**Kick-off memo: six-axis robot arm for die-casting cells**

Our customer runs its own die-casting plants and repairs its own machines. It needs a floor-standing, six-axis jointed arm to take castings out of the die, turn them and set them down. Plan for 500 arms a year.

**Work**
- Payload 25 kg with gripper, its centre of mass up to 100 mm ahead of the tool face and 60 mm off its centre line.
- Reach 1.8 m, from the upright base axis to the wrist centre.
- Travel of at least 300° at the base, 200° each at shoulder and elbow, then 360°, 220° and 720° through the wrist.
- Speed of at least 160°/s on the three main axes and 320°/s on the wrist axes.
- The last 500 mm of the arm, wrist straight, must pass through a 220 mm gap between the die halves.

**Fitting in**
- Existing plinths have four M16 anchors on a 335 mm square. The base, with its sockets but without plugs, stays within 600 x 500 mm.
- Arm mass at most 300 kg, for the plants' hoists.
- Tool face to ISO 9409-1-50-4-M6.
- The existing cabinet drives three 400 V and three 230 V servo motors with 24 V brakes. Its cables end in two 40-pin plugs, size 16B.
- The gripper needs two 6 mm air hoses and eight signal cores, available on the upper part of the arm.

**Surroundings and upkeep**
- The air carries release-agent mist and metal dust.
- If control fails at full speed and full load, each of the three main axes must be halted mechanically. Afterwards the plant should renew small parts only.
- Any motor or belt must come out with the arm still on its anchors and its joints assembled.
- Plant fitters must be able to restore each axis's zero position without measuring equipment.

Processes, suppliers and layout are open.

# The design

**1. What the load asks of each axis**

The worst case is the arm stretched level with 25 kg (245 N) on it. I estimate 1,070 N m at the shoulder (J2) and 390 N m at the elbow (J3), from assumed link masses. At the wrist bend (J5) the load sits 215 mm ahead of the axis and 60 mm aside: 245 N x 0.223 m = 55 N m, or about 57 with the wrist's own weight. The wrist roll (J4) sees the same with J5 square. The base (J1) carries no weight in its turning direction, only acceleration.

**2. A plain jointed chain, with each drive at its joint**

J2 lies 205 mm ahead of J1 and 480 mm above the floor. The lower arm is 770 mm long, J4 runs 190 mm above J3, and the wrist centre is 800 mm along it. Stretched, that gives 205 + 770 + √(190² + 800²) = 1,797 mm.

The alternative is a parallelogram that leaves the J3 drive at the shoulder. It would take 14.2 kg x 9.81 x 0.77 m = 107 N m off J2. But a parallelogram reaches dead centre within 180° of travel, and the brief asks for 200°. It also adds pivots in a dusty cell. The J3 drive goes to the elbow.

**3. A forearm that fits between the dies**

The J5 and J6 motors could sit behind the elbow. That needs two long concentric shafts through the hollow J4 drive, and a second pair of bevel gears to turn J5. I put two 400 W motors across the root of the wrist fork instead, 65 mm apart and facing opposite ways, each with a belt under a side cover. Their 3.2 kg costs about 20 N m at J3. The width over the covers is 2 x (66 + 0.8 + 27) = 188 mm.

**4. Motors and reducers**

| Axis | Needed, N m | Motor x ratio x efficiency | Reducer rating |
|---|---|---|---|
| J1 | acceleration | 7 x 128.6 x 0.8 = 720 | 980 |
| J2 | 1,070 | 9.55 x 145 x 0.8 = 1,108 | 1,225 |
| J3 | 390 | 4.8 x 125 x 0.8 = 480 | 412 |
| J4 | 57 | 1.27 x 80 x 0.67 = 68 | 118 |
| J5 | 57 | 1.27 x 80 x 0.67 = 68 | 63 |
| J6 | 15 | 1.27 x 50 x 0.67 = 43 | 33 |

- J1 to J3 use cycloidal reducers, whose main bearings also carry the joints. J4 to J6 use strain-wave units with crossed-roller bearings.
- The J1 motor stands 90 mm off the axis and drives through a 20:70 gear pair, which leaves the reducer's bore free for the harness. The reducer bearing allows 2,450 N m of tilt; arm and load at rest give about 1,070 + 1,200 N x 0.205 m = 1,320 N m. The controller must limit acceleration, as J2's peak of 3,000 N m would exceed the allowance.
- J4 is belt-driven through a hollow shaft. An inner tube, which turns only with the forearm, keeps the wires off it.
- J6 turns the corner inside the wrist through a pair of spiral mitre gears.
- The 21 M10 screws between J2 reducer and arm hold about 9,000 N m by friction, at 50 kN each and a friction of 0.15. The drive peaks at 3,000.

**5. Stops that are used up**

Rubber has no room to absorb these blows, and a rigid stop would pass them to castings and bearings. Each stop therefore deforms a cheap piece of steel.

- J1: an S355 dog under the turntable meets a lug on the base at about ±172° and bends. Estimate: 34 kN x 33 mm = 1,120 J, which equals the arm's energy.
- J2: a 22 mm steel tube is pushed through a 20 mm die. About 43 kN x 27.5 mm = 1,180 J, against an estimated 1,100 J.
- J3: an 18 mm tube goes through a 16 mm die. It is rated 400 J, against an estimated 350 J.

The dies are 450 HB wear plate, harder than the tubes. Each stop stands in a pocket whose end wall takes the blow, so its screws are not sheared.

**6. Iron below the elbow, aluminium above**

Base, turntable and lower arm are ductile iron, with walls of 11 to 13 mm. Elbow housing, forearm and wrist are A356, because their weight hangs on J2 and J3. The forearm tube has a 6 mm wall. With the load still, it sees about 180 N m at its waist, over 44,600 mm³ = 4 MPa, so stiffness and casting set the wall. Welded frames would need many plates and seams to enclose the same rooms.

**7. Keeping mist out and grease in**

O-rings seal the cycloidal reducers and the large motors. A V-ring shuts the gap under the turntable. Most covers on machined faces sit on 1 mm nitrile, squeezed to 0.8; the pan under the base and one blank strip have no gasket. Covers on cast faces sit on 3 mm foam, and 20 steel sleeves under the screws stop the squeeze at 2 mm.

**8. Wires and hoses through six joints**

The main harness loops under the base floor and rises through J1. Its 777 mm share 170° each way, about 220° a metre. A 28 mm conduit loops over J2 and J3, and between them the bundle runs inside the lower arm. The wrist has its own harness, plugged in at the elbow, so it can be changed without touching the main one. It twists ±200° over a 670 mm run, most of it along J4. Air and signals for the gripper come out on the elbow.

**9. Upkeep at the plant**

Each motor comes out from behind one cover; to unplug the J4 motor, the pod cover comes off too, and to unplug the J5 and J6 motors, the opposite side cover. The driven pulleys have only an inner flange, so a belt slides off sideways. The J4 belt also loops round the wrist harness, whose end must first be unplugged, stripped of its plug housings and drawn out to the rear. The arm must be propped before a J2 or J3 motor comes out, and the wrist and gripper before a J4, J5 or J6 motor or belt does, because the brake no longer holds. A 5 mm gauge pin sets each axis to zero in slots or reamed holes. The encoder cells sit behind a hatch of their own.

**Making, at 500 a year**
- Sand castings: three iron and six aluminium designs. They need draft (mostly 1.5°), openings that hold the cores, and pads raised for machining.
- Injection moulding: the dome and two motor covers, in 3 mm PC-ABS.
- Turning: shafts, trunnion, J4 adapter, J4 spacer, tool flange, buffers, J1 sleeve and cable guide. The J4 tube is sawn from drawn tube.
- Milling from plate: the three kinds of stop.
- Laser cutting: plates, brackets and nitrile gaskets. A tapped plate is at least as thick as its screw's diameter.
- Steel-rule die: foam gaskets and collars.
- Bought: motors, reducers, gears, belts, pulleys, bearings, seals, sockets, cells and screws.

**Assembly**
1. Screw the J1 reducer and gear to the turntable. Lower it over the sleeve in the base and bolt it from below. Fit the J1 motor.
2. Fit the J2 reducer, then the lower arm with its stops and J3 reducer, then the J2 motor.
3. Add the elbow housing and J3 motor, then the J4 reducer, shaft, motor and belt, and the adapter with its tube.
4. Build forearm and wrist on the bench and bolt them on.
5. Lay both harnesses on their open pads and close the saddles.
6. Grease, set the zeros and close the covers.

**Check against the brief**

| Target | Verdict |
|---|---|
| 25 kg, centre of mass as given | To be tested: J2 has only about 3 % in hand and J3 about 6 % (412 against 390 N m), on assumed link masses, which must first be worked out from the model |
| Reach 1.8 m | 1,797 mm: meets the rating as rounded, 3 mm short of an exact 1,800 |
| Travel | Met: 340°, 230° (201° with the base at floor level), 235°, 400°, 260°, 910° |
| Speed | The gearing allows 186°/s or more on main axes, 360°/s or more at the wrist. Not shown under load: 160°/s turns the J2 motor at 160 x 145 / 6 = 3,867 rpm, above its rated 3,000, so the torque left at speed must be read from each motor's curve |
| 220 mm gap | Met: 188 mm |
| Anchors and base room | Met: 335 mm square; about 530 x 444 mm |
| 300 kg | 268 kg estimated; to be weighed |
| Tool face | Met for screws, recess, pin and the 63 mm rim, which is 12 mm long; behind it the flange is 86 mm across, for the gauge pin's slot |
| Cabinet, gripper services | Met for sockets (two 40-pin, size 16B), voltages (three motors at 400 V, three at 230 V, brakes at 24 V) and services (two 6 mm hoses and eight cores at the elbow). Open: the buyer must give the drives' currents, encoder protocol and pin layout |
| Mist and dust | To be tested |
| Mechanical halt | To be tested at J2 and J3; missed at J1, whose dog has no margin, and where the stretched arm meets the floor first |
| Motors and belts out in place | Met; the J4 belt needs the wrist harness drawn back |
| Zero without measuring equipment | Met, with the gauge pin |

**Weak spots I accept, except where something must change**
- The J1 dog has no energy margin. It must be wider, by as much as a bend test shows, and its lug and seat, and the J2 and J3 bearings, must bear the higher force. The J2 tube depends on friction in its die, so each lot of bar needs a press test.
- A rearward J2 blow tilts the J1 bearing. With a 3.4 mm wall and a 22 mm stroke, the J2 tube would push back with about 50 kN, and the tilt would be an estimated 4,890 N m, against 4,900 allowed in an emergency stop. Its wall is therefore 2.9 mm, for 50 kN x 2.9 / 3.4 = 43 kN, and its stroke 27.5 mm. The press test must show 41 to 45 kN: at 45 kN the tilt is about 4,400 N m, and at 41 kN the tube still takes 1,128 J, against some 1,100 J with the weight's work over that stroke. That is under 3 % in hand on a guess, so the energy must be recalculated with the links' real masses before the tube's size is released. The lugs that strike it are not set back for its length, or the arm would run on almost into the turntable, so the longer tube costs J2 2.5° each way.
- The 318 mm conduit loop at J3 bends tightly near the ends of travel. A gentler loop would stand far out from the arm. Its life is to be tested.
- On a low plinth, the arm stretched forward meets the floor some 15° below level, long before its J2 stop at 148° from upright. Even folded, its elbow touches the floor at about 119°, where 480 + 770 x cos 119.6° leaves only the elbow's radius of 100 mm. An earlier stop would leave J2 less than 200°, so the plinth must be higher: 770 x cos 20° + √(190² + 915²) - 480 = 1,180 mm for the tool face, with the forearm hanging straight down once the stop's stroke has let J2 turn 12° further, plus the gripper.
- J4 to J6 have no hard stops. The controller's limits alone protect the wrist harness.

**Open points**

The model that follows has the J1 dog without a margin.
- The dog holds up its release, and the castings of base and turntable wait for it.
- So do questions to the buyer: how high are the plinths, and can they be raised? Which currents, encoder protocol and pin layout do the cabinet's drives have?
- So do two sums: the links' masses, on which the torque at J2 and J3 and the size of the J2 tube depend, and the motors' torque at full speed.

design.py (build123d, millimetres) builds the pieces and their assembly, and ends with product, the parts list, where each made piece names the folder of its shop programs. Its other words: bodies: what moves as one, the first standing still; joins: how the copies of a body hold; joints: a tree, each at 0 in the pose drawn; couples: gears, screws, belts and cables; order: each copy with the way it comes from, and how far; show: about six seconds of the product at work; stands: false if it is held, hung or bolted down; mounted: what a wall, door or bench holds; yearly: how many are made in a year; spec: the ratings, loads, sizes and flows of such a product; drives: what moves each axis; tools: tool points with their payload; unit: two parts of one bought reducer or screw; harnesses: wires and cables with their ends, holds and runs, cut to length. Part 1 of 4:

FILE: design.py
"""Six-axis handling robot, 25 kg payload, 1.8 m reach."""
import math
from bisect import bisect
from functools import cache
from itertools import accumulate
from typing import NamedTuple

from build123d import *


# ---------------------------------------------------------------- axes
SHOULDER_X, SHOULDER_Z = 205, 480  # J2 from J1 and from the floor
ARM_LENGTH = 770  # J2 to J3
ELBOW_OFFSET = 190  # J3 to J4
FOREARM_LENGTH = 800  # J3 to the wrist centre, along J4
TOOL_X = 115  # wrist centre to tool face
ARM_LEAN, FOREARM_RISE = 29.5, 15
DRAFT = 1.5  # castings and mouldings
SLOPE = math.tan(math.radians(DRAFT))

# ---------------------------------------------------------------- base (origin on the floor, on J1)
FOOT, FOOT_H = 375, 22
ANCHOR_PITCH, ANCHOR_D = 335, 18  # four M16 anchors
WASHER_SEAT = (32, FOOT_H - 2)  # diameter, height
EAR_X, EAR_Y, EAR_R = 147, 203, 19
LOCATOR_X, LOCATOR_Y, LOCATOR_D, LOCATOR_DEPTH = 100, 168, 12, 14  # two locating holes under the foot
PEDESTAL_R, PEDESTAL_H, PEDESTAL_WALL = 175, 187, 13
RIM_R, RIM_H = 152, 16  # the rim is widened inward for its seal
V_RING_R, V_GROOVE_W, V_GROOVE_H = 160, 10, 6.5  # seat of a V-ring VL 325
BOX_X, BOX_W, BOX_Z0, BOX_Z1, BOX_WALL = -284, 314, 10, 150, 13
BASE_FLOOR_Z0, BASE_FLOOR_Z1 = 52, 68
J1_SEAT_Z = 72  # face under the reducer's carrier

# ---------------------------------------------------------------- turntable (same origin)
TABLE_Z, TABLE_WALL = 188.5, 12
BOWL = [(TABLE_Z, -175, 175, 175), (215, -179, 194, 178), (245, -186, 218, 185), (275, -192, 240, 191), (305, -193, 260, 196), (345, -186, 280, 198), (410, -170, 290, 196)]  # z, x0, x1, half width
FLANK_X, CREASE_R = 38, 12
FLANK = [(180, 292, 190), (250, 266, 162), (320, 236, 129), (410, 184, 72)]  # z, half length, half width
CROWN_Z = 180  # the crown is turned about a level axis at this height
CROWN = [(-200, 80), (-193, 116), (-176, 143), (-148, 169), (-91, 199), (-34, 215), (22, 222), (78, 221), (160, 204), (290, 140)]  # x, radius
DOME_X, DOME_Z, DOME_TILT, DOME_WALL = 79, 324, 6, 3  # middle of the dome's front edge
CHEEK_R, CHEEK_Y0, CHEEK_Y1 = 122, -50, 65
J2_PAD_R = 111  # under the J2 reducer
CHEEK_FRONT = [(314, 400), (281, 328), (238, 262), (165, 200)]  # x, z
POD_Y = -192
POD = [(-138, 216), (-7, 216), (-7, 243), (-38, 298), (-138, 298)]  # x, z
SIDE_LUGS_X, SIDE_LUG_Y, SIDE_LUG_Z, SIDE_PLUG = (-66, 32), 183, 276, (0, 180, 212)
ZERO_LUG = [(-205, TABLE_Z + 1), (-165, TABLE_Z + 1), (-165, 223), (-205, 210)]  # x, z
GUSSET = [(0, -133, 52, -124.5, -10), (15, -132.5, 51.5, -130.7, 40)]  # y, then x and z of its upper and lower corner, from J2
TABLE_FLOOR_Z, J1_MOTOR_Z, J1_GEAR_ROOF = 198, 200, 186
J1_BOSS_H = 23  # the bosses of the J1 motor's blind threads, below its seat
J2_MOTOR_Y = 10

# ---------------------------------------------------------------- lower arm (origin on J2, z toward J3)
HUB2_R, HUB3_R, ARM_PARTING, ARM_WALL = 98, 80, -130, 11
ARM_REAR = [(-93, 90), (-89, 200), (-88, 310), (-92, 520), (-94, 620), (-88, 715)]  # x, z
ARM_FRONT = [(90, 77), (77, 149), (66, 213), (43, 435), (47, 574), (65, 689)]
ARM_FACES = [(-110, -136, -104), (0, -164, -104), (100, -191, -105), (210, -206, -120), (380, -209, -128), (530, -205, -126), (610, -195, -118), (700, -175, -109), (770, -156, -107), (860, -137, -107)]  # z, y of the outer crown, y of the inner face
ARM_CROWN_R = 220
HUB2_Y, HUB2_FLOOR, HUB3_Y, HUB3_FLOOR = -100, -122, -84, -132
SPOT_D, SPOT_DEPTH = 19, 2  # spot faces under the J2 screws
SCOOP2, SCOOP3 = ((0, 0, 85), (0, 176, 39)), ((0, ARM_LENGTH, 65), (-27, 616, 33))  # x, z, radius at each end
ARM_OVALS = [(-6, 232, -4), (-22, 510, 0)]  # x, z, turn
ARM_CLIPS = [(-12, 252), (-24, 546)]  # x, z of the two small saddles outside
CLIP_Y = -212
CLAMP_PLATES = [(-4, 100, 0), (-13, 703, 171)]  # x, z, heading
CLAMP_PLATE_Y = -160

# ---------------------------------------------------------------- elbow (origin on J3, x along the forearm)
BARREL_R, NOSE_R, NOSE_X, ELBOW_WALL = 100, 86, 236, 7
NECK = [(-BARREL_R, -100, 100, -62, 62), (12, -99, 112, -63, 63), (45, -88, 127, -67, 67), (72, -68, 145, -71, 71), (98, -48, 178, -74, 74), (125, -30, 206, -76, 76), (160, -20, 218, -77, 77), (190, -15, 220, -77, 77)]  # z, x0, x1, y0, y1
BARREL_UNDERSIDE = [(-130, -130), (130, -130), (130, -86), (-130, -21)]  # x, z; at the front it ends where the neck leaves the barrel
HEAD = [(-95, 66, 2.2), (0, 68, 2.4), (100, 84, 2.4), (180, 101, 2.05), (NOSE_X, 104, 2)]  # x, underside, its fullness
REAR_X, REAR_TILT, REAR_DEPTH = -47, 15, 34  # joint of the rear cover, where it crosses J4
REAR_LOW = -142  # where that face runs out, down its slope
ELBOW_Y0, ELBOW_Y1 = -76, 78  # faces toward the arm and under the motor cover
SIDE_POD, SIDE_POD_R, SIDE_POD_Y, SIDE_POD_H = (95, 195), 62, -98, 74
USER_PAD, USER_PAD_SIZE, USER_PAD_Y = (70, 192), (88, 74), 102
TOP_PADS_X, TOP_PAD_Z, TOP_PAD_W = (52, 122), 280, 104
NECK_BOSS = (14, 114, 79)  # x, z and height of the low boss over the collar
J3_SEAT_Y, J3_MOTOR_Y = -48, -6
BULKHEAD_X, J4_SEAT_X = 15, 214

# ---------------------------------------------------------------- forearm (origin on J4 above J3) and wrist
ROOT_X, ROOT_R, FOREARM_WALL = 250, 83, 6
TUBE = [(258, 74, 74, 2), (275, 66, 66, 2), (298, 60, 60, 2), (338, 55, 55, 2), (400, 53, 53, 2), (510, 53, 52, 2.1), (560, 57, 51, 2.5), (600, 63, 48, 3.2), (640, 63, 46, 3.6)]  # x, half width, half height, fullness
FORK_X, FORK_H, FORK_CORNER, FORK_R = 575, 48, 26, 61  # rear end, its half height and corners, radius about J5
FORK_Y, FORK_GAP, SCOOP_X, SLOT_X = 66, 51.5, 660, 719
SIDE_COVER_H, COVER_WALL = 27, 4
GASKET_T, GASKET_GAP = 1, 0.8  # rubber on machined faces, free and squeezed
FOAM_T, FOAM_GAP = 3, 2  # closed-cell foam on cast faces, free and squeezed
LIMITERS = {4: (6, 9), 5: (7.5, 11)}  # by the screw: body and flange of the steel sleeves that it clamps to the casting, through cover and foam
LIMITER_L, LIMITER_FLANGE = 6, 1
WRIST_R, WRIST_Y, WRIST_NOSE_X, WRIST_NOSE_R = 55, 48.5, 78, 46
FLANGE_D, FLANGE_H = 86, 20
TOOL_RIM_D, TOOL_RIM_L = 63, 12  # ISO 9409-1; behind it the flange stays wide for the gauge pin's slot

# ---------------------------------------------------------------- motor covers
CAP2_R, CAP2_H, CAP2_BULGE, CAP2_BULGE_H = 92, 168, 106, 128
CAP3_R, CAP3_H, CAP3_BULGE, CAP3_BULGE_H = 88, 80, 101, 68
CAP_WALL = 3
WALL_FILLET, BOSS_FILLET = 2, 1.5  # inside corners of the moulded covers: between walls, and behind each screw's recess
RECESS_R, RECESS_FILLET = 5.5, 1  # the flat of a recess's floor takes the flange of an M4 limiter

# ---------------------------------------------------------------- hard stops and zero references
# The J1 stop is a steel dog that bends at 34 kN and so takes the arm's 1120 J at full speed; it is then renewed.
DOG_X, DOG_Z, DOG_W = 196.5, 256, 27  # middle of its seat under the bowl, and its width
DOG_FOOT, DOG_WEB, DOG_CORNER = (80, 20), (22, 88), 10.5  # length and height of each, and the foot's rear corners
# Each buffer of J2 and J3 is a steel tube that the blow pushes through a narrower die in its stop. It halts the stretched, loaded arm from full speed, and is then renewed.
SHOULDER_FOOT, SHOULDER_WEB, ELBOW_FOOT, ELBOW_HEAD = (80, 12), (18, 59), (60, 10), (82, 33)  # length, height
DIES, DIE_TAPER = {2: (20, SHOULDER_WEB[0], 39), 3: (16, ELBOW_HEAD[0], 22)}, 14  # bore, length and height of each die, and the half angle of its two mouths
BUFFERS, BUFFER_JOULES = {2: (22, 16.2, 30), 3: (18, 14, 18.5)}, {2: 1180, 3: 400}  # each tube's diameter, bore and length outside the die, and its rating
BUFFER_SPIGOT, BUFFER_FLOOR, BUFFER_PLAY = 8.5, 7, 0.1  # its length inside the die, its floor, and what comes off the spigot's diameter
BUFFER_NOSE = (0.5, 5)  # depth and length of the relief at the struck end, which keeps the force even to the end of the stroke
STOP_W, STOP_ROOT, STOP_SUNK = 30, 7, 8  # each stop stands in a pocket, whose end wall takes the blow
STOP_PLAY = 0.1  # at each end of a stop in its pocket
J2_STOP_FACE, J3_STOP_FACE = 32, 55  # from the middle of each stop to the face that strikes its buffer
J2_STOP_R, J2_STOP_Y, J3_STOP_R, J3_STOP_Y = 128, -109, 99, -115  # from the axis, and the pocket's floor
J3_STOP_TURN = 12  # to the rear from the arm's line
J2_LUG_Y, J3_RIB_Y, J3_RIB = -89, -104, (99, 126)  # tips of the lugs and of the rib that strike the buffers, and the rib's radii
J2_STOPS, J3_STOPS = (-86, 151), (93, -153)  # at these joint angles those faces lie square to the buffers
ZERO_D, ZERO_WAY = 5, 5.5  # the gauge pin, which enters a pair of slots or reamed holes when its axis is at zero, and its way to them

# ---------------------------------------------------------------- drives
BIG_PILOT, BIG_PCD, BIG_SHAFT, BIG_SHAFT_L = 110, 145, 22, 45  # servo motors with the 130 flange
SMALL_PILOT, SMALL_PCD, SMALL_SHAFT, SMALL_SHAFT_L, SMALL_L = 50, 70, 14, 22, 108  # servo motors with the 60 flange
MOTOR_STACK = {1: (99, 34, 17), 2: (123, 40, 30), 3: (78, 40, 30)}  # lengths of stator, brake and encoder
MOTOR_L = {axis: 12 + sum(stack) for axis, stack in MOTOR_STACK.items()}
MODULE, PINION_TEETH, GEAR_TEETH, GEAR_FACE, BACKLASH = 2, 20, 70, 20, 0.05
GEAR_Z, PINION_Z = 154, (9, 25, 47)  # underside of the centre gear; hub, teeth and end of the pinion below the motor
J1_MOTOR_X = -MODULE * (PINION_TEETH + GEAR_TEETH) / 2
SKIRT_Z = J1_SEAT_Z + 60
RATIO = {1: 36.75, 2: 145, 3: 125, 4: 80, 5: 80, 6: 50}
BELT_PITCH, BELT_W, PULLEY_TEETH, PULLEY_Z, BELT_Z = 5, 9, 30, 4, 16  # HTD 5M; heights above the motor's flange
BELT_SPAN = {4: 75, 5: 185, 6: 120}
MITRE_MODULE, MITRE_TEETH, MITRE_SPIRAL, MITRE_BACK, SHIM_T = 1.5, 24, 35, 32, 0.5
J4_OUT_X, J4_IN_X, J4_TUBE = J4_SEAT_X + 25, J4_SEAT_X - 39.5, (-14, 520)
J5_SEAT_Y, J5_OUT_Y, J6_OUT_X = FORK_Y - 6, 36, TOOL_X - FLANGE_H + 2
J5_SPIGOT_R, J5_SPIGOT_H = 9, 8  # it centres the wrist, in a bore that is in line with the trunnion's
O_RINGS = {"Motor": 114, "J1": 213, "J2": 185, "J3": 131, "Carrier": 142, "Elbow": 100, "Sleeve": 52, "J6": 71, "Trunnion": 36.5}  # bores; the cord is 2
J5_O_RING = (51.5, 1)  # bore, cord
GREASE_WAY = 9
LEAD_IN = 0.4  # chamfer at the mouth of each seat in a casting
EDGE_BREAK = 0.3  # on the cut edges that a hand meets; it is not drawn
FIT = 0.02  # comes off the radius of every pilot
SLEEVE_R, SLEEVE_SUNK, SLEEVE_GRIP = 30, 16, 0.03  # seat of the J1 sleeve's flange, and its interference by radius
FLOAT = 0.3  # between the wrist's support bearing and its retainer; the J5 reducer locates the wrist
END_PLAY = 1  # behind the support bearings of the J1 and J4 inputs, which their reducers locate
GRIP = 0.006  # a bearing's interference on its journal, by radius; every outer ring slides into an H7 seat

# ---------------------------------------------------------------- sockets and cable ways
THIN_T, HATCH_T, PLATE_T, THICK_T = 2, 3, 4, 6  # steel; a tapped plate is at least as thick as its screws are across
MAIN_SOCKETS_Y, MAIN_SOCKET_Z, MAIN_SOCKET_HOLES = (88, 27), 82, (103, 32)  # size 16B bulkhead housings
HATCH, USER_SOCKET, ROUND_BLANK, STRIP_BLANK = (82, -18), (112, -72), (59, -72), (78, -135)  # z, y on the connector plate
HATCH_OPENING, ROUND_OPENING = (80, 33, 2), 30
AIR_INLETS = [(108, -118), (75, -118), (42, -118)]
BOARD_SIZE, BOARD_HOLES, BOARD_T, STANDOFF_H = (62, 70), (54, 62), 1.6, 12
USER_OUTLET, AIR_OUTLETS = (17, 2), [(-11, -14), (-22, 13)]  # on the elbow's user plate
CONDUIT_D, TRUNK_D, ARM_BUNDLE_D, WRIST_BUNDLE_D = 28, 25, 21, 12
TRUNK_CLAMP = (120, 225, 37)  # radius, angle and height of the saddle where the loop round J1 begins
POD_CLAMP, POD_HEADING = (-50, 256), 29
LEDGE_DEPTH, LEDGE_T = 31, 15  # the cast ledge for the conduit's saddle, behind the exit plate
NOTCH_W, NOTCH_H, COLLAR_X, COLLAR_T = 36, 37, 23, 8  # the conduit's way out of the pod, and the foam collar that shuts it
POD_DRAFT, POD_WALL, POD_FLAT, POD_TURN = 7, 5, SIDE_POD_R - 8, -13  # the side pod's cover
POD_GROOVE_D = 10  # the grooves for its screws, whose seats are milled
SPOUT_W, SPOUT_Y = 56, -55  # its spout is open to the joint face, so that the cover goes on over the conduit
POD_SILL, BRACKET_H, ENTRY_Y = -26, 34, -8  # edge of the pod's mouth, and where the bracket on it holds the conduit
POSTS, POST_H = [(42, 0, 0), (56, -92, 180)], 66  # x, y, heading of the cable posts under the dome
STUD_HOLES, STUD_D = [(y, ELBOW_OFFSET + z) for y in (-52, 52) for z in (-9, 3)], 8.5  # y, z of the holes in the bulkhead by which the elbow is held for machining
TAB = (222, -20)  # z, y of the tie tab behind the bulkhead
OUTLET_TAIL = 52  # how far the outlets reach into the elbow


# ================================================================ frames and modelling helpers
def facing(way, x=0, y=0, z=0):
    """A frame at a point whose Z looks along the named axis. Its X is the link's x, or the link's z where it looks along x."""
    out = {"+x": (1, 0, 0), "-x": (-1, 0, 0), "+y": (0, 1, 0), "-y": (0, -1, 0), "+z": (0, 0, 1), "-z": (0, 0, -1)}[way]
    return Location(Plane((x, y, z), x_dir=(0, 0, 1) if "x" in way else (1, 0, 0), z_dir=out))


def polar(r, angle):
    return r * math.cos(math.radians(angle)), r * math.sin(math.radians(angle))


def ring(pcd, count, start=0):
    return [polar(pcd / 2, start + 360 * k / count) for k in range(count)]


def corners(w, h, x=0, y=0):
    return [(x + i * w / 2, y + j * h / 2) for i, j in ((1, 1), (-1, 1), (-1, -1), (1, -1))]


def up(z):
    return Pos(0, 0, z)


def spin(angle):
    return Rot(0, 0, angle)


FLIP, CUT = Rot(180, 0, 0), Mode.SUBTRACT
ARM = Pos(SHOULDER_X, 0, SHOULDER_Z) * Rot(0, -ARM_LEAN, 0)
ELBOW = ARM * up(ARM_LENGTH) * Rot(0, ARM_LEAN - FOREARM_RISE, 0)
FOREARM = ELBOW * up(ELBOW_OFFSET)
WRIST = FOREARM * Pos(FOREARM_LENGTH, 0, 0)
DOME_AT = Pos(DOME_X, 0, DOME_Z) * Rot(0, -DOME_TILT, 0)
REAR_AT = Pos(REAR_X, 0, ELBOW_OFFSET) * Rot(0, REAR_TILT, 0) * facing("-x")


def turned(profile, at=Location(), radii=()):
    """A solid of revolution about Z from (radius, z) points; radii are (index of a point, fillet)."""
    with BuildPart() as part:
        with BuildSketch(Plane.XZ) as half:
            Polygon(*profile, align=None)
            for k, r in radii:
                fillet(half.vertices().sort_by_distance((*profile[k], 0))[0], r)
        revolve(axis=Axis.Z)
    return at * part.part


def rod(r, z0, z1, at=Location(), taper=0.0):
    """A cylinder along Z that has radius r at z1, and grows toward z0 by the taper."""
    return turned([(0, z0), (r + taper * abs(z1 - z0), z0), (r, z1), (0, z1)], at)


def outline(points, radius=0.0):
    with BuildSketch() as sketch:
        Polygon(*points, align=None)
        if radius:
            fillet(sketch.vertices(), radius)
    return sketch.sketch


def prism(shape, z0, z1, at=Location(), taper=0.0):
    """A sketch extruded from z0 to z1; it shrinks on the way by taper degrees."""
    with BuildPart() as part:
        with BuildSketch(Plane.XY.offset(z0)):
            add(shape)
        extrude(amount=z1 - z0, taper=taper)
    return at * part.part


def block(x0, x1, y0, y1, z0, z1, radius=0.0, at=Location(), taper=0.0):
    return prism(outline([(x0, y0), (x1, y0), (x1, y1), (x0, y1)], radius), z0, z1, at, taper)


def cup(shape, z0, z1, taper, edge):
    with BuildPart() as part:
        add(prism(shape, z0, z1, taper=taper))
        fillet(part.faces().sort_by(Axis.Z)[-1].edges(), edge)
    return part.part


def blend(solid, radius):
    """Joins a solid to the part being built, with a fillet where they meet."""
    add(solid)
    fillet(edges(Select.NEW), radius)


def lofted(layers, at=Location(), ruled=False):
    """A loft through (z, sketch) layers."""
    with BuildPart() as part:
        for z, shape in layers:
            with BuildSketch(Plane.XY.offset(z)):
                add(shape)
        loft(ruled=ruled)
    return at * part.part


def teardrop(a, b, grow=0.0):
    """Two circles (x, y, r) and their common tangents."""
    heading = math.degrees(math.atan2(b[1] - a[1], b[0] - a[0]))
    side = math.degrees(math.acos((a[2] - b[2]) / math.dist(a[:2], b[:2])))
    on = lambda c, angle: Vector(c[:2]) + Vector(polar(c[2] + grow, heading + angle))
    with BuildSketch() as sketch:
        with BuildLine():
            ThreePointArc(on(a, side), on(a, 180), on(a, -side))
            Line(on(a, -side), on(b, -side))
            ThreePointArc(on(b, -side), on(b, 0), on(b, side))
            Line(on(b, side), on(a, side))
        make_face()
    return sketch.sketch


def oval(x, a, b):
    with BuildSketch() as sketch:
        with Locations((x, 0)):
            Ellipse(a, b)
    return sketch.sketch


def even(rows, count):
    """Rows at even steps, on curves that pass through the given ones without overshooting them."""
    steps = [math.hypot(b[0] - a[0], max(abs(v - u) for u, v in zip(a[1:5], b[1:5]))) for a, b in zip(rows, rows[1:])]
    rates = [[(v - u) / h for u, v in zip(a, b)] for a, b, h in zip(rows, rows[1:], steps)]
    slopes = [rates[0], *([2 * p * q / (p + q) if p * q > 0 else 0 for p, q in zip(a, b)] for a, b in zip(rates, rates[1:])), rates[-1]]
    out = []
    for i in range(count):
        s, k = i * sum(steps) / (count - 1), 0
        while k < len(steps) - 1 and s > steps[k]:
            s, k = s - steps[k], k + 1
        t, h = s / steps[k], steps[k]
        out.append([(1 + 2 * t) * (1 - t) ** 2 * a + t * (1 - t) ** 2 * h * p + t * t * (3 - 2 * t) * b + t * t * (t - 1) * h * q for a, b, p, q in zip(rows[k], rows[k + 1], slopes[k], slopes[k + 1])])
    return out


def section(x, y0, y1, z0, z1, above, below, mid, slope):
    """The outline across X at x. above and below say how full its halves are (2 an ellipse, 6 nearly square); both lean in from mid by slope."""
    y, half, edges = (y0 + y1) / 2, (y1 - y0) / 2, []
    for high, power in ((z1 - mid, above), (z0 - mid, below)):
        lean = min(slope * abs(high), 0.6 * half)
        turns = [k * math.pi / 400 for k in range(401)]
        rise = [abs(math.sin(t)) ** (2 / power) if 0 < k < 400 else 0 for k, t in enumerate(turns)]
        fine = [Vector(x, y + (half - lean * r) * math.copysign(abs(math.cos(t)) ** (2 / power), math.cos(t)), mid + high * r) for t, r in zip(turns, rise)]
        run = [0, *accumulate((b - a).length for a, b in zip(fine, fine[1:]))]
        spots = [(bisect(run, s := run[-1] * k / 12) - 1, s) for k in range(1, 12)]
        points = [fine[0], *(fine[i] + (fine[i + 1] - fine[i]) * ((s - run[i]) / (run[i + 1] - run[i])) for i, s in spots), fine[-1]]
        ways = [Vector(0, -lean, way * high).normalized() * (run[-1] / 12) for way in (1, -1)]
        edges.append(Edge.make_spline(points, ways, parameters=list(range(13)), scale=False))
    return Wire(edges)


def body(rows, count=16, slope=SLOPE, at=Plane.XY):
    """A smooth solid along X through rows (x, y0, y1, z0, z1, above, below, mid)."""
    return Solid.make_loft([at * section(*row, slope) for row in even(rows, count)])


# ================================================================ screw patterns
PITCH = {3: 0.5, 4: 0.7, 5: 0.8, 6: 1, 8: 1.25, 10: 1.5, 12: 1.75}
CLEARANCE = {3: 3.4, 4: 4.5, 5: 5.5, 6: 6.6, 8: 9, 10: 11, 12: 13.5}
HEAD_D = {3: 5.5, 4: 7, 5: 8.5, 6: 10, 8: 13, 10: 16, 12: 18}  # ISO 4762
KEY_AF = {3: 2.5, 4: 3, 5: 4, 6: 5, 8: 6, 10: 8, 12: 10}


class Screws(NamedTuple):
    """Like screws in one face. Each place is the mouth of a thread, with Z toward the head; grip is what they clamp, and through the length of an open thread."""

    m: int
    length: float
    grip: float
    frame: Location
    points: list
    through: float = 0
    fine: float = 0
    drilled: float = 0  # where the hole goes on, as a grease way or to meet another

    def on(self, frame):
        return self._replace(frame=frame * self.frame)

    @property
    def places(self):
        return [self.frame * Pos(*p) for p in self.points]

    @property
    def pitch(self):
        return self.fine or PITCH[self.m]

    @property
    def thread_depth(self):
        return self.through or math.ceil(self.length - self.grip + 2 * self.pitch)

    @property
    def drill_depth(self):
        return self.through or self.drilled or self.thread_depth + math.ceil(2.5 * self.pitch)


def holes(places, d, z0, z1):
    """Cuts a hole from z0 to z1 at each place in the part being built."""
    with Locations(*[place * up((z0 + z1) / 2) for place in places]):
        Cylinder(d / 2, abs(z1 - z0), mode=CUT)


def tapped(*patterns):
    for s in patterns:
        holes(s.places, s.m, -s.thread_depth, 0.5)
        if not s.through:
            holes(s.places, s.m - s.pitch, -s.drill_depth, 0)


def cleared(s, counterbore=0.0, start=-0.5):
    holes(s.places, CLEARANCE[s.m], start, s.grip + 0.5)
    if counterbore:
        holes(s.places, HEAD_D[s.m] + 1, s.grip, s.grip + counterbore)


def outward(point, centre=None):
    """A frame at a screw whose X runs away from the centre, or from the fork's middle line."""
    (x, y), (cx, cy) = point, centre or (min(point[0], FOREARM_LENGTH), 0)
    return Pos(x, y) * spin(math.degrees(math.atan2(y - cy, x - cx)))


def ears(points, r, centre=None, reach=16):
    """A tongue that runs outward from each screw: a boss in a wall, or a recess for the head."""
    with BuildSketch() as sketch:
        with Locations(*[outward(point, centre) * Pos(reach / 2, 0) for point in points]):
            SlotCenterToCenter(reach, 2 * r)
    return sketch.sketch


# Where the units and covers sit, each in the frame of its link.
HERE = Location()
J1_AT, J1_MOTOR_AT = up(J1_SEAT_Z), facing("-z", J1_MOTOR_X, 0, J1_MOTOR_Z) * spin(-90)
J2_AT, J2_OUT_AT = facing("-y", SHOULDER_X, CHEEK_Y0, SHOULDER_Z), facing("-y", y=CHEEK_Y0)
J2_MOTOR_AT = facing("-y", SHOULDER_X, J2_MOTOR_Y, SHOULDER_Z) * spin(-90)
J3_AT, J3_CASE_AT = facing("-y", y=J3_SEAT_Y), facing("-y", 0, J3_SEAT_Y, ARM_LENGTH)
J3_MOTOR_AT = facing("-y", y=J3_MOTOR_Y) * spin(90)
J4_AXIS = facing("+x", z=ELBOW_OFFSET)
J4_MOTOR_AT = facing("-x", BULKHEAD_X, 0, ELBOW_OFFSET - BELT_SPAN[4])
LEFT, RIGHT, NOSE = facing("+y"), facing("-y"), facing("+x")
J5_MOTOR_AT = LEFT * Pos(FOREARM_LENGTH - BELT_SPAN[5], 0, FORK_Y)
J6_MOTOR_AT = RIGHT * Pos(FOREARM_LENGTH - BELT_SPAN[6], 0, FORK_Y)
J5_AT = Pos(FOREARM_LENGTH, 0, 0)
PANEL_AT = facing("-x", BOX_X - GASKET_GAP)
HATCH_AT = PANEL_AT * Pos(*HATCH, PLATE_T + GASKET_GAP)
HOLDER_AT = HATCH_AT * FLIP
BOARD_AT = PANEL_AT * Pos(*ROUND_BLANK, -STANDOFF_H) * FLIP
PAN_AT, GUIDE_AT = facing("-z", z=7), facing("-z", z=BASE_FLOOR_Z0)
TRUNK_CLAMP_AT = spin(TRUNK_CLAMP[1]) * facing("-z", TRUNK_CLAMP[0], 0, TRUNK_CLAMP[2]) * spin(180)
EXIT_AT = facing("-y", y=POD_Y - FOAM_GAP)
NOTCH_AT = Pos(*POD_CLAMP) * spin(POD_HEADING)
POD_CLAMP_AT = EXIT_AT * NOTCH_AT * up(-LEDGE_DEPTH) * spin(-90)
POSTS_AT = [Pos(x, y, J1_MOTOR_Z) * spin(a) for x, y, a in POSTS]
CAP2_FACE, CAP3_FACE = facing("+y", SHOULDER_X, CHEEK_Y1, SHOULDER_Z) * spin(90), facing("+y", y=ELBOW_Y1) * spin(-90)
CAP2_AT, CAP3_AT, DECK_AT = CAP2_FACE * up(FOAM_GAP), CAP3_FACE * up(FOAM_GAP), DOME_AT * up(-FOAM_GAP)
CLAMP_PLATES_AT = [facing("-y", x, CLAMP_PLATE_Y, z) * spin(a) for x, z, a in CLAMP_PLATES]
CONDUIT_CLAMP_AT, BUNDLE_CLAMP_AT = Pos(0, 30, PLATE_T), Pos(0, 88, PLATE_T)
CLIPS_AT = [facing("-y", x, CLIP_Y, z) for x, z in ARM_CLIPS]
DOG_AT = facing("-z", DOG_X, 0, DOG_Z) * spin(90)
STOPS_AT = {2: facing("+y", 0, J2_STOP_Y, J2_STOP_R), 3: facing("+y", 0, J3_STOP_Y, ARM_LENGTH) * spin(J3_STOP_TURN) * Pos(0, J3_STOP_R)}
STOP_POCKETS = {2: (SHOULDER_FOOT[0], STOP_W + 9), 3: (ELBOW_FOOT[0], STOP_W + 6)}
BUFFERS_AT = {axis: [spin(a) * facing("+x", length / 2, 0, height) for a in (0, 180)] for axis, (_, length, height) in DIES.items()}
POD_FACE, USER_FACE = facing("-y", SIDE_POD[0], SIDE_POD_Y, SIDE_POD[1]) * spin(POD_TURN), facing("+y", USER_PAD[0], USER_PAD_Y, USER_PAD[1])
POD_AT, USER_AT = POD_FACE * up(GASKET_GAP), USER_FACE * up(GASKET_GAP)
ENTRY_AT, ENTRY_CLAMP_AT = POD_FACE * facing("-y", y=SPOUT_Y + 2 + COLLAR_T), Pos(0, ENTRY_Y, BRACKET_H)
TAB_AT = facing("-x", BULKHEAD_X, TAB[1], TAB[0]) * spin(-90)

PANEL_SCREWS = Screws(5, 12, PLATE_T + GASKET_GAP, up(-GASKET_GAP), [(z, y) for z in (BOX_Z0 + 7, BOX_Z1 - 7) for y in (-148, -17, 148)])
SOCKET_SCREWS = Screws(4, 8, 4, up(PLATE_T), [p for y in MAIN_SOCKETS_Y for p in corners(*MAIN_SOCKET_HOLES, MAIN_SOCKET_Z, y)], PLATE_T)
EARTH_STUD = Screws(5, 16, PLATE_T, HERE, [(50, 128)])
HATCH_SCREWS = Screws(3, 8, HATCH_T + GASKET_GAP, up(-GASKET_GAP), corners(88, 30), PLATE_T)
ROUND_SCREWS = Screws(3, 6, THIN_T + GASKET_GAP, up(-GASKET_GAP), ring(42, 2, 90), PLATE_T)
STRIP_SCREWS = Screws(3, 6, THIN_T, HERE, ring(66, 2), PLATE_T)
HOLDER_SCREWS = Screws(3, 4, 1, FLIP, ring(69, 2), HATCH_T)
STANDOFF_SCREWS = Screws(3, 8, PLATE_T, Pos(*ROUND_BLANK), corners(*BOARD_HOLES))
BOARD_SCREWS = Screws(3, 6, BOARD_T, HERE, corners(*BOARD_HOLES))
PAN_SCREWS = Screws(4, 10, THIN_T, HERE, ring(316, 4, 45))
EYE_THREADS = Screws(12, 20, 0, up(WASHER_SEAT[1]), corners(2 * EAR_X, 2 * EAR_Y), WASHER_SEAT[1] + 0.5)  # for four lifting eyes DIN 580 M12, of 340 kg each
SADDLE_SCREWS = Screws(4, 10, THIN_T, HERE, ring(48, 2))
POD_STUDS, SADDLE_NUT_H = SADDLE_SCREWS._replace(length=40, grip=LEDGE_DEPTH + HATCH_T), 3.2  # nuts on them close the saddle, and their tips locate the exit plate
CONDUIT_SCREWS = Screws(4, 6, THIN_T, HERE, ring(48, 2), PLATE_T)
BRACKET_SCREWS = Screws(4, 12, PLATE_T, HERE, [(x, POD_SILL - 12) for x in (-20, 20)])
GUIDE_SCREWS = Screws(4, 14, 6, HERE, ring(87, 3))
BUNDLE_SCREWS = Screws(4, 6, THIN_T, HERE, ring(38, 2), PLATE_T)
CLIP_SCREWS = Screws(4, 8, THIN_T, HERE, ring(38, 2))
POST_SCREWS = Screws(5, 10, PLATE_T, HERE, ring(20, 2, 90))
TAB_SCREWS = Screws(4, 12, PLATE_T, HERE, ring(14, 2), 13)
J1_CARRIER_SCREWS = Screws(12, 35, 20, FLIP, [polar(62.5, a + b) for a in (0, 120, 240) for b in (-24, 0, 24)])
J1_CASE_SCREWS = Screws(10, 35, 20, up(60) * FLIP, ring(233, 14, 180 / 14))
GEAR_SCREWS = Screws(5, 20, 13, HERE, ring(84, 6), 9)
BIG_MOTOR_SCREWS = Screws(8, 25, 12, FLIP, ring(BIG_PCD, 4, 45))
J1_MOTOR_SCREWS = BIG_MOTOR_SCREWS._replace(length=22, through=15)
INPUT_SCREW = Screws(6, 65, 54, up(BIG_SHAFT_L), [(0, 0)])
DOME_SCREWS = Screws(4, 12, LIMITER_L, up(-FOAM_GAP), [(x, s * y) for x, y in ((-17, 117), (-135, 113), (-247, 62)) for s in (1, -1)])
EXIT_SCREWS = Screws(4, 12, LIMITER_L, up(-FOAM_GAP), [(-131, 291), (-131, 223), (-43, 291), (-14, 223)])
J2_CASE_SCREWS = Screws(10, 40, 22, HERE, ring(204, 16, 11.25))
J2_OUT_SCREWS = Screws(10, 35, HUB2_Y - HUB2_FLOOR, up(CHEEK_Y0 - HUB2_Y), [polar(r, a + b) for a in (90, 210, 330) for r, b in ((62, -32), (62, -16), (62, 0), (62, 16), (62, 32), (44, -20), (44, 20))])
CAP2_SCREWS = Screws(5, 16, LIMITER_L, up(-FOAM_GAP), ring(226, 6, 30))
CLAMP_PLATE_SCREWS = Screws(6, 14, PLATE_T, HERE, [(-24, 52), (24, 52)])
BOND_SCREW, BOND_SPOT = Screws(5, 8, 1, up(-32.5), [(20, 71)]), 14  # the arm's earth, on a bare spot face under the clamp plate
DOG_SCREWS = Screws(12, 40, DOG_FOOT[1], HERE, ring(56, 2), 22)
STOP_SCREWS = {2: Screws(10, 20, 7, HERE, ring(56, 2), 18), 3: Screws(8, 22, ELBOW_FOOT[1], HERE, ring(16, 2), 18)}
BUFFER_SCREWS = {axis: Screws(5, length, DIES[axis][1] - 2 * (BUFFER_SPIGOT - BUFFER_FLOOR), BUFFERS_AT[axis][1] * FLIP * up(BUFFER_SPIGOT - BUFFER_FLOOR), [(0, 0)]) for axis, length in ((2, 25), (3, 90))}  # through the floors of both buffers
J3_CASE_SCREWS = Screws(6, 25, 12, up(J3_SEAT_Y - HUB3_Y) * FLIP, ring(145, 16))
J3_CARRIER_SCREWS = Screws(8, 30, 18, FLIP, [polar(44, a + b) for a in (30, 150, 270) for b in (-33, -11, 11, 33)])  # the drain passes between two groups
CAP3_SCREWS = Screws(4, 14, LIMITER_L, up(-FOAM_GAP), [polar(83, a) for a in (65, -65, 155, -155)])
J4_CASE_SCREWS = Screws(5, 20, 11, up(J4_SEAT_X), ring(132, 12))
J4_OUT_SCREWS = Screws(5, 20, 14, up(J4_OUT_X), ring(72, 12), 7.5)
J4_IN_SCREWS = Screws(4, 10, 6, up(J4_IN_X) * FLIP, ring(45, 6), 6)
ROOT_SCREWS = Screws(6, 20, 9, up(ROOT_X), ring(144, 8), ROOT_X - J4_OUT_X + 2)
SMALL_MOTOR_SCREWS = Screws(5, 12, 6, FLIP, ring(SMALL_PCD, 4, 45), THICK_T)
MOTOR_PLATE_SCREWS = Screws(4, 14, THICK_T, HERE, corners(22, 77, 19), 13)
REAR_MIDDLE = (-15, 0)
REAR_SCREWS = Screws(4, 16, 8 + GASKET_GAP, up(-GASKET_GAP), [(x, s * y) for x, y in ((57, 53), (-18, 77), (-102, 46)) for s in (1, -1)])
POD_SCREWS = Screws(5, 50, 40 + GASKET_GAP, up(-GASKET_GAP), [(s * x, y) for x, y in ((37, 32), (43, -28)) for s in (1, -1)])
USER_SCREWS = Screws(4, 12, PLATE_T + GASKET_GAP, up(-GASKET_GAP), corners(USER_PAD_SIZE[0] - 12, USER_PAD_SIZE[1] - 12))
TOP_PAD_THREADS = Screws(6, 9, 0, up(TOP_PAD_Z), [(x, y) for x in TOP_PADS_X for y in (-42, 42)])
SIDE_SCREWS = Screws(4, 25, 17 + GASKET_GAP, up(-GASKET_GAP), [(x, s * y) for x, y in ((602, 42), (710, 49.5), (FOREARM_LENGTH + 14, 53.5)) for s in (1, -1)] + [(FOREARM_LENGTH + 55.5, 0)])
J5_CASE_SCREWS = Screws(4, 14, 6, up(J5_SEAT_Y), ring(92, 12), J5_SEAT_Y - FORK_GAP + 0.5)
J5_OUT_SCREWS = Screws(5, 20, 10, up(J5_OUT_Y) * FLIP, ring(30, 8))
TRUNNION_SCREWS = Screws(4, 25, FORK_Y - WRIST_Y, up(WRIST_Y), ring(50, 6, 30), 14)
RETAINER_SCREWS = Screws(4, 10, THIN_T, HERE, ring(92, 4, 45), FORK_Y - FORK_GAP + 0.5)
FORK_THREADS = Screws(4, 5, 0, up(FORK_H + 3.5), [(x, y) for x in (614, 628) for y in (-50, 50)])  # for the user's hose clips
J6_CASE_SCREWS = Screws(4, 16, 8, up(WRIST_NOSE_X), ring(82, 12, 15))
FLANGE_SCREWS = Screws(5, 16, 9, up(J6_OUT_X), ring(50, 8, 22.5))
TOOL_THREADS = Screws(6, 9, 0, up(TOOL_X), ring(50, 4, 45))  # ISO 9409-1-50-4-M6

# The zero references, in pairs: J1 and J4 have slots, J2, J3 and J5 reamed holes, J6 one of each. A slot is open along its frame's X. Each is (frame, depth)
BASE_ZERO, TABLE_ZERO = (Pos(-202, 0, PEDESTAL_H) * spin(180), 10), (facing("-z", -202, 0, TABLE_Z + 1) * spin(180), 12)
J2_ZERO = polar(115, 67.5)
CHEEK_ZERO, ARM_ZERO = (J2_AT * Pos(*J2_ZERO, -4), 12), (facing("+y", J2_ZERO[0], J2_STOP_Y + STOP_SUNK, J2_ZERO[1]), 26)
J3_ZERO, ZERO_BOSS_R = (27, -81), 7  # on bosses outside the reducer's flange; the pin goes in from the arm's scoop
HUB_ZERO, COLLAR_ZERO = (facing("+y", J3_ZERO[0], HUB3_Y, ARM_LENGTH + J3_ZERO[1]), 22), (RIGHT * Pos(*J3_ZERO, -ELBOW_Y0), 12)
HUB_ZERO_WAY = (HUB_ZERO[0] * up(HUB3_FLOOR - HUB3_Y) * FLIP, 28)
J4_ZERO = spin(157.5) * Pos(82, 0)
NOSE_ZERO, ADAPTER_ZERO = (J4_AXIS * J4_ZERO * up(NOSE_X), 10), (J4_ZERO * up(J4_OUT_X - 2) * FLIP, 13.2)
J5_ZERO = (0, 46)
FORK_ZERO, WRIST_ZERO = (J5_AT * RIGHT * Pos(*J5_ZERO, FORK_Y), 16), (RIGHT * Pos(*J5_ZERO, WRIST_Y), 8)
ZERO_PLUG = Screws(6, 5, 0, FORK_ZERO[0], [(0, 0)])  # a set screw with thread sealant shuts this hole, which leads into the motors' room
J6_ZERO = spin(90) * Pos(41.5, 0)  # the pin lies in the tool flange's slot, and passes the reducer's flange between two screws
TIP_ZERO, FLANGE_ZERO = (NOSE * J6_ZERO * up(WRIST_NOSE_X), 12), (J6_ZERO * up(TOOL_X), FLANGE_H + 0.5)


def reamed(place, depth, d=ZERO_D):
    holes([place], d, -depth, 1)
    holes([place], d - 0.2, -depth - 1, 0)


def slotted(place, depth):
    add(prism(ears([(0, 0)], ZERO_D / 2, (-1, 0), 12), -depth, 1, place), mode=CUT)


def grease_port(frame, wall=0, drilled=0):
    return Screws(10, 8, 0, frame, [(0, 0)], wall, 1, drilled)


# Each cycloidal reducer and the mitre gears' chamber have plugs to fill and to drain. The strain wave units are greased for life.
BASE_PORTS = [grease_port(spin(60) * facing("+x", 178, 0, 62), drilled=115.5)]
ELBOW_PORTS = [grease_port(facing("-z", 0, -39, -98.5), drilled=78)]
WRIST_PORTS = [grease_port(Rot(0, a, 0) * facing("-x", -WRIST_R), drilled=23) for a in (-25, 25)]
DRAIN_WAY, FILL_WAY = (Pos(*polar(62.5, 60), J1_SEAT_Z), 15), (facing("-z", 0, 82, J1_GEAR_ROOF), 27)  # mouth and depth of the holes that meet two of J1's ports
TABLE_PORTS = [grease_port(Pos(55, 55, J1_MOTOR_Z), 15), grease_port(facing("+y", SHOULDER_X, J2_MOTOR_Y, SHOULDER_Z + 78), 25), grease_port(facing("+y", *SIDE_PLUG), drilled=100)]
ARM_PORTS = [grease_port(facing("-y", 0, HUB2_FLOOR - SPOT_DEPTH, -46), 25), grease_port(facing("-y", 8, HUB3_FLOOR, ARM_LENGTH + 50), 15)]


# ================================================================ outer bodies of the castings and covers
def box_plan(inset=0.0, back=0.0):
    """The connector box from above; it narrows to clear the rear anchors."""
    side = [(BOX_X - back, BOX_W / 2 + 2 - inset), (-216 - inset / 2, BOX_W / 2 + 2 - inset), (-180 - inset / 2, 122 - inset), (-60, 122 - inset)]
    with BuildSketch() as plan:
        Polygon(*[(x, -y) for x, y in side], *side[::-1], align=None)
        fillet(plan.vertices().filter_by_position(Axis.X, -230, -170), 24)
    return plan.sketch


def foot_plan():
    with BuildSketch() as plan:
        RectangleRounded(FOOT, FOOT, 12)
        with Locations(*corners(2 * EAR_X, 2 * EAR_Y - 20)):
            SlotCenterToCenter(20, 2 * EAR_R, rotation=90)
        fillet([v for v in plan.vertices() if abs(abs(v.Y) - FOOT / 2) < 0.1 and abs(v.X) < EAR_X], 14)
        fillet([v for v in plan.vertices() if abs(abs(v.Y) - FOOT / 2) < 0.1 and abs(abs(v.X) - EAR_X - EAR_R) < 0.1], 8)
    return plan.sketch


@cache
def base_outer():
    with BuildPart() as base:
        add(rod(PEDESTAL_R, BOX_Z0, PEDESTAL_H, taper=SLOPE))
        blend(cup(box_plan(back=10), BOX_Z0, BOX_Z1, DRAFT, 6), 10)  # connector box
        blend(block(-206, -160, -15, 15, BOX_Z1 - 5, PEDESTAL_H, 6, taper=DRAFT), 4)  # fixed lug of the J1 stop
        blend(cup(outline(corners(36, 100, FOOT / 2 - 19), 8), BOX_Z0, 92, DRAFT, 4), 4)  # pad for the rating plate
        blend(cup(foot_plan(), BOX_Z0, FOOT_H, DRAFT, 3), 5)
        add(prism(foot_plan(), BOX_Z0, 0, taper=DRAFT))
        split(bisect_by=Plane.YZ.offset(BOX_X))
    return base.part


@cache
def table_form(inset=0.0):
    """Bowl, flanks and crown, which turntable and dome share."""
    with BuildPart() as crown:
        with BuildSketch(Plane.XY.offset(CROWN_Z)):
            with BuildLine():
                path = Edge.make_spline([Vector(p) for p in CROWN])
                line = Spline(*[path @ (k / 20) + (path % (k / 20)).cross(Vector(0, 0, inset)) for k in range(21)])
                Polyline(line @ 1, ((line @ 1).X, 0), ((line @ 0).X, 0), line @ 0)
            make_face()
        revolve(axis=Axis((0, 0, CROWN_Z), (1, 0, 0)), revolution_arc=180)
    with BuildPart() as form:
        add(lofted([(z, oval((x0 + x1) / 2, (x1 - x0) / 2 - inset + 0.01, half - inset)) for z, x0, x1, half in even(BOWL, 9)]))
        add(lofted([(z, oval(FLANK_X, a - 1.15 * inset, b - 1.15 * inset)) for z, a, b in FLANK]), mode=Mode.INTERSECT)
        add(crown.part, mode=Mode.INTERSECT)
        if inset < CREASE_R:
            fillet([e for e in form.edges() if e.center().Z > TABLE_Z + 1 and e.bounding_box().size.Y > 1], CREASE_R - inset)
    return form.part


def cheek_plan(inset):
    r = CHEEK_R + 2 - inset
    with BuildSketch() as plan:
        with BuildLine():
            top = CenterArc((SHOULDER_X, SHOULDER_Z), r, 0, 180)
            front = Spline(top @ 0, *[(x - inset, z + inset / 2) for x, z in CHEEK_FRONT], tangents=[(0, -1), (-1, -0.7)])
            Polyline(front @ 1, ((top @ 1).X, (front @ 1).Y), top @ 1)
        make_face()
    return plan.sketch


def lug(shape, z0, z1, at):
    """A cast lug with draft and round edges that stands from z0 to z1."""
    with BuildPart() as part:
        add(prism(shape, z0, z1, taper=DRAFT))
        fillet(part.edges().group_by(Axis.Z)[-1], 3)
    return at * part.part

@cache
def table_outer(stock=0.0):
    side = facing("-y")
    with BuildPart() as table:
        add(table_form())
        blend(prism(outline(POD, 5), -POD_Y, 60, side, -DRAFT), 6)  # cable pod
        with BuildPart(mode=Mode.PRIVATE) as cheek:
            add(lofted([(-y, cheek_plan(SLOPE * abs(y))) for y in (CHEEK_Y1 - 4, 0, CHEEK_Y0 + 4)], side, ruled=True))
            fillet([e for f in cheek.faces().filter_by(Axis.Y) for e in f.edges()], 4)
        add(cheek.part)
        fillet([e for e in table.edges(Select.NEW) if e.bounding_box().size.Y < 0.1], 8)  # both its sides blend into the bowl
        add(block(-300, 0, -200, 200, 0, 150, at=DECK_AT * up(stock)), mode=CUT)  # the dome's place
        for way, y, r in (("-y", -CHEEK_Y0, J2_PAD_R), ("+y", CHEEK_Y1, 120)):  # pads for the reducer and the motor cover
            at = facing(way, SHOULDER_X, 0, SHOULDER_Z)
            add(rod(r + 6, 200, y - 3, at, SLOPE), mode=CUT)
            add(rod(r, y - 14, y, at, SLOPE))
        add(rod(11, 150, SIDE_PLUG[1], facing("+y", SIDE_PLUG[0], 0, SIDE_PLUG[2]), 0.1))
        for x in SIDE_LUGS_X:
            add(lofted([(y, outline(corners(w, h, x, -z), 8)) for y, w, h, z in ((118, 25.5, 86, 246), (140, 24, 84, 246), (SIDE_LUG_Y, 20, 20, SIDE_LUG_Z))], LEFT, ruled=True))
        for way in ("+y", "-y"):
            s = 1 if way == "-y" else -1
            add(lug(outline([(x, s * z) for x, z in ZERO_LUG[::s]], 6), 0, 14, facing(way)))
            add(lofted([(y, outline([(-105, s * z1), (x1, s * z1), (x0, s * z0), (-105, s * z0)][::s], 3)) for y, x1, z1, x0, z0 in GUSSET], facing(way, SHOULDER_X, 0, SHOULDER_Z), ruled=True))
        for angle in J2_STOPS:
            s = 1 if angle < 0 else -1
            plan = outline([(110, s * J2_STOP_FACE), (146, s * J2_STOP_FACE), (129, s * 66), (97, s * 66)][::s], 3.5)  # its face lies flat on the buffer about 3 degrees into the stroke
            add(lug(plan, 0, -J2_LUG_Y, facing("-y", SHOULDER_X, 0, SHOULDER_Z) * spin(90 - angle)))  # it starts at the parting
    return table.part


def arm_plan(inset):
    """The lower arm from the side: two hubs and the curved edges between them."""
    low = lambda angle: polar(HUB2_R - inset, angle)
    high = lambda angle: Vector(polar(HUB3_R + 1.5 - inset, angle)) + Vector(0, ARM_LENGTH)
    with BuildSketch() as plan:
        with BuildLine():
            ThreePointArc(low(177), low(270), low(5))
            Spline(low(5), *[(x - inset, z) for x, z in ARM_FRONT], high(-13), tangents=[polar(1, 95), polar(1, 77)])
            ThreePointArc(high(-13), high(90), high(172))
            Spline(high(172), *[(x + inset, z) for x, z in ARM_REAR[::-1]], low(177), tangents=[polar(1, 262), polar(1, 267)])
        make_face()
    return plan.sketch


def arm_slab(inset):
    """What lies between the arm's bowed inner face and its crowned outer face."""
    layers, half = [], 105
    drop = ARM_CROWN_R - math.sqrt(ARM_CROWN_R**2 - half**2)
    for z, outer, inner in even(ARM_FACES, 16):
        x = -22 * math.sin(math.pi * min(max(z / ARM_LENGTH, 0), 1)) ** 2
        with BuildSketch() as cross:
            with BuildLine():
                arc = ThreePointArc((x - half, outer + inset + drop), (x, outer + inset), (x + half, outer + inset + drop))
                Polyline(arc @ 1, (x + half, inner + inset), (x - half, inner + inset), arc @ 0)
            make_face()
        layers.append((z, cross.sketch))
    return lofted(layers)


@cache
def arm_outer():
    side = facing("-y")
    with BuildPart() as arm:
        add(lofted([(-ARM_PARTING + d, arm_plan(SLOPE * abs(d))) for d in (-40, 0, 100)], side, ruled=True))
        add(arm_slab(0), mode=Mode.INTERSECT)
        fillet(arm.faces().sort_by(Axis.Y)[0].edges(), 6)
        fillet(arm.faces().filter_by(lambda face: face.normal_at().Y > 0.9)[0].edges(), 2)
        add(rod(87, 115, -HUB2_Y - 3, side, SLOPE))
        add(rod(HUB3_R, 120, -HUB3_Y, facing("-y", z=ARM_LENGTH), 0.8 * SLOPE))
        add(rod(ZERO_BOSS_R, -36, 0, HUB_ZERO[0], SLOPE))
        for axis, at in STOPS_AT.items():
            length, width = STOP_POCKETS[axis]
            add(prism(outline(corners(length + 24, width + 18), 5), STOP_SUNK, -122 - at.position.Y, at, -5))
        for x, z in ARM_CLIPS:
            add(block(-27, 27, -9, 9, -CLIP_Y, 194, 6, facing("-y", x, 0, z), -8))
    return arm.part


def bulged(r, reach, half):
    """A circle with a bulge toward +X, for a motor and its plugs."""
    with BuildSketch() as plan:
        Circle(r)
        add(outline([(0, -half), (reach, -half), (reach, half), (0, half)], half - 30))
    return plan.sketch


def elbow_head(inset=0.0, end=NOSE_X):
    r = NOSE_R - inset
    return body([(min(x, end), -r, r, low + inset, ELBOW_OFFSET + r, 2, n, ELBOW_OFFSET) for x, low, n in HEAD], 8, 0)


def elbow_neck(inset=0.0):
    r, (_, _, _, y0, y1) = BARREL_R - inset, NECK[0]
    barrel = [(-r * math.cos(t), -r * math.sin(t), r * math.sin(t) + 9 * (t / 1.5) ** 4, y0 + inset, y1 - inset) for t in (0.1, 0.3, 0.5, 0.7, 0.9, 1.1, 1.3, 1.5)]
    rows = barrel + [(z, x0 + inset, x1 - 1.4 * inset, y0 + inset, y1 - inset) for z, x0, x1, y0, y1 in NECK[1:]]
    return body([(*row, 5, 5, 0) for row in rows], 24, at=Plane((0, 0, 0), x_dir=(0, 0, 1), z_dir=(0, 1, 0)))


def stop_rib():
    """The curved rib over the J3 collar; each end lies flat on its buffer."""
    with BuildSketch() as rib:
        Circle(J3_RIB[1])
        Circle(J3_RIB[0], mode=CUT)
        for angle, side in zip(J3_STOPS, (1, -1)):
            with Locations(spin(angle - J3_STOP_TURN - 90) * Pos(0, side * (J3_STOP_FACE + 150))):
                Rectangle(300, 300, mode=Mode.INTERSECT)
        fillet(rib.vertices(), 5)
    return rib.sketch


@cache
def elbow_outer(stock=0.0):
    with BuildPart() as elbow:
        add(elbow_head())
        blend(elbow_neck(), 11)
        add(block(REAR_LOW - 10, 200, stock, 150, -200, 200, 10, REAR_AT * RIGHT), mode=CUT)  # the rear cover's place
        blend(rod(SIDE_POD_R, 30, -SIDE_POD_Y, facing("-y", SIDE_POD[0], 0, SIDE_POD[1]), 0.1), 8)
        blend(prism(outline(corners(*USER_PAD_SIZE), 6), USER_PAD_Y, 50, facing("+y", USER_PAD[0], 0, USER_PAD[1]), -4), 8)
        add(rod(90, 20, -ELBOW_Y0, RIGHT, SLOPE))  # collar round the J3 reducer
        add(rod(ZERO_BOSS_R, -40, 0, COLLAR_ZERO[0], SLOPE))
        add(prism(bulged(CAP3_R + 3, CAP3_BULGE + 2, 44), ELBOW_Y1, 10, LEFT * spin(-90), -DRAFT))  # pad of the motor cover
        for side in (LEFT, RIGHT):  # draft under the barrel
            add(turned([(BARREL_R - 0.5, 0), (130, 0), (130, 70), (BARREL_R - 0.5 - 70 * SLOPE, 70)], side) & prism(outline(BARREL_UNDERSIDE), -200, 200, RIGHT), mode=CUT)
        with BuildPart():  # pads for the user's equipment; their blends run out into those of the pods
            add(rod(NOSE_R - 0.3, 15, 160, J4_AXIS * spin(180)))
            for x in TOP_PADS_X:
                left, right = (block(x - 13, x + 13, 235, TOP_PAD_Z + 3, 0, s * TOP_PAD_W / 2, 5, RIGHT, DRAFT) for s in (1, -1))
                blend(left + right, 5)
        add(lug(stop_rib(), 40, -J3_RIB_Y, RIGHT))
        add(lug(outline(corners(24, 24, *NECK_BOSS[:2]), 6), 40, NECK_BOSS[2], RIGHT))
    return elbow.part


def fork_plan(inset=0.0):
    """The fork and its covers from the side."""
    corner = (FORK_X + FORK_CORNER, FORK_H - FORK_CORNER)
    run = FOREARM_LENGTH - corner[0]
    lean = math.degrees(math.asin((FORK_R - FORK_CORNER) / math.hypot(run, corner[1])) - math.atan2(corner[1], run))
    with BuildSketch() as plan:
        with BuildLine():
            nose = CenterArc((FOREARM_LENGTH, 0), FORK_R - inset, -90 - lean, 180 + 2 * lean)
            top = CenterArc(corner, FORK_CORNER - inset, 90 + lean, 90 - lean)
            bottom = CenterArc((corner[0], -corner[1]), FORK_CORNER - inset, 180, 90 - lean)
            for a, b in ((nose, top), (top, bottom), (bottom, nose)):
                Line(a @ 1, b @ 0)
        make_face()
    return plan.sketch


@cache
def forearm_outer():
    with BuildPart() as forearm:
        add(body([(x, -h, h, -w, w, n, n, 0) for x, w, h, n in TUBE], 20, 0, Plane.XZ))
        blend(lofted([(y, fork_plan(-0.05 * (FORK_Y - abs(y)))) for y in (-FORK_Y, 0, FORK_Y)], RIGHT), 7)
        add(turned([(0, ROOT_X), (ROOT_R, ROOT_X), (ROOT_R, ROOT_X + 12), (0, ROOT_X + 12)], NOSE, [(2, 3)]))
    return forearm.part


def fork_slot(grow=0.0, reach=90):
    """The room between the cheeks, with a scoop above and below for the wrist's nose."""
    with BuildPart() as slot:
        with BuildSketch():
            with Locations(((SCOOP_X + FOREARM_LENGTH + 140) / 2, 0)):
                SlotOverall(FOREARM_LENGTH + 140 - SCOOP_X + 2 * grow, 2 * (FORK_GAP + grow))
        extrude(amount=reach, both=True)
        add(block(600, SLOT_X - grow, grow - 38, 38 - grow, -80, 80, 26 - grow, facing("-y")), mode=CUT)
    return slot.part


@cache
def wrist_outer():
    with BuildPart() as wrist:
        add(turned([(0, -WRIST_Y), (WRIST_R - 1.5, -WRIST_Y), (WRIST_R, 0), (WRIST_R - 1.5, WRIST_Y), (0, WRIST_Y)], facing("+y") * spin(180), [(1, 4), (3, 4)]))
        add(turned([(0, 0), (WRIST_Y - 1, 0), (WRIST_Y - 1, 40), (WRIST_NOSE_R, WRIST_NOSE_X), (0, WRIST_NOSE_X)], facing("+x"), [(2, 150)]))
    return wrist.part


def rear_plan(inset=0.0):
    """The egg-shaped joint face of the rear cover, in the cover's frame."""
    stretch = 1 / math.cos(math.radians(REAR_TILT))
    rim = section(0, inset - NOSE_R, NOSE_R - inset, (HEAD[0][1] - ELBOW_OFFSET) * stretch + inset, NOSE_R * stretch - inset, 2, HEAD[0][2], 0, 0)
    return Face(Plane((0, 0, 0), x_dir=(0, 0, -1), z_dir=(1, 0, 0)) * rim)


def rear_dome(wall=0.0):
    rows = [(0, 0), (6, 1), (12, 5), (18.5, 13), (25, 28), (31, 52), (REAR_DEPTH, 80)]  # height, inset
    return lofted([(z - wall * (0.25, 0.2, 0.5, 0.8, 0.95, 1, 1)[k], rear_plan(inset + wall * (1, 1, 0.87, 0.6, 0.3, 0.15, 0)[k])) for k, (z, inset) in enumerate(rows)])


def pod_plan(r):
    """The side pod is round, with a flat behind the end of its spout."""
    with BuildSketch() as plan:
        Circle(r)
        split(bisect_by=Plane((0, SIDE_POD_R - POD_FLAT - r, 0), z_dir=(0, 1, 0)))
        fillet(plan.vertices().group_by(Axis.Y)[0], 20)
    return plan.sketch


def cap_body(r, height, reach, bulge, wall=0.0):
    """A motor cover's outside, or with wall its room; the bulge for the plugs lies toward +X."""
    with BuildPart() as cap:
        add(turned([(0, 0), (r - wall, 0), (r - wall - SLOPE * (height - wall), height - wall), (0, height - wall)], radii=[(2, 18 - wall)]))
        blend(cup(outline([(30, wall - 42), (reach - wall, wall - 42), (reach - wall, 42 - wall), (30, 42 - wall)], 20 - wall), 0, bulge - wall, DRAFT, 10 - wall), WALL_FILLET + wall)
    return cap.part
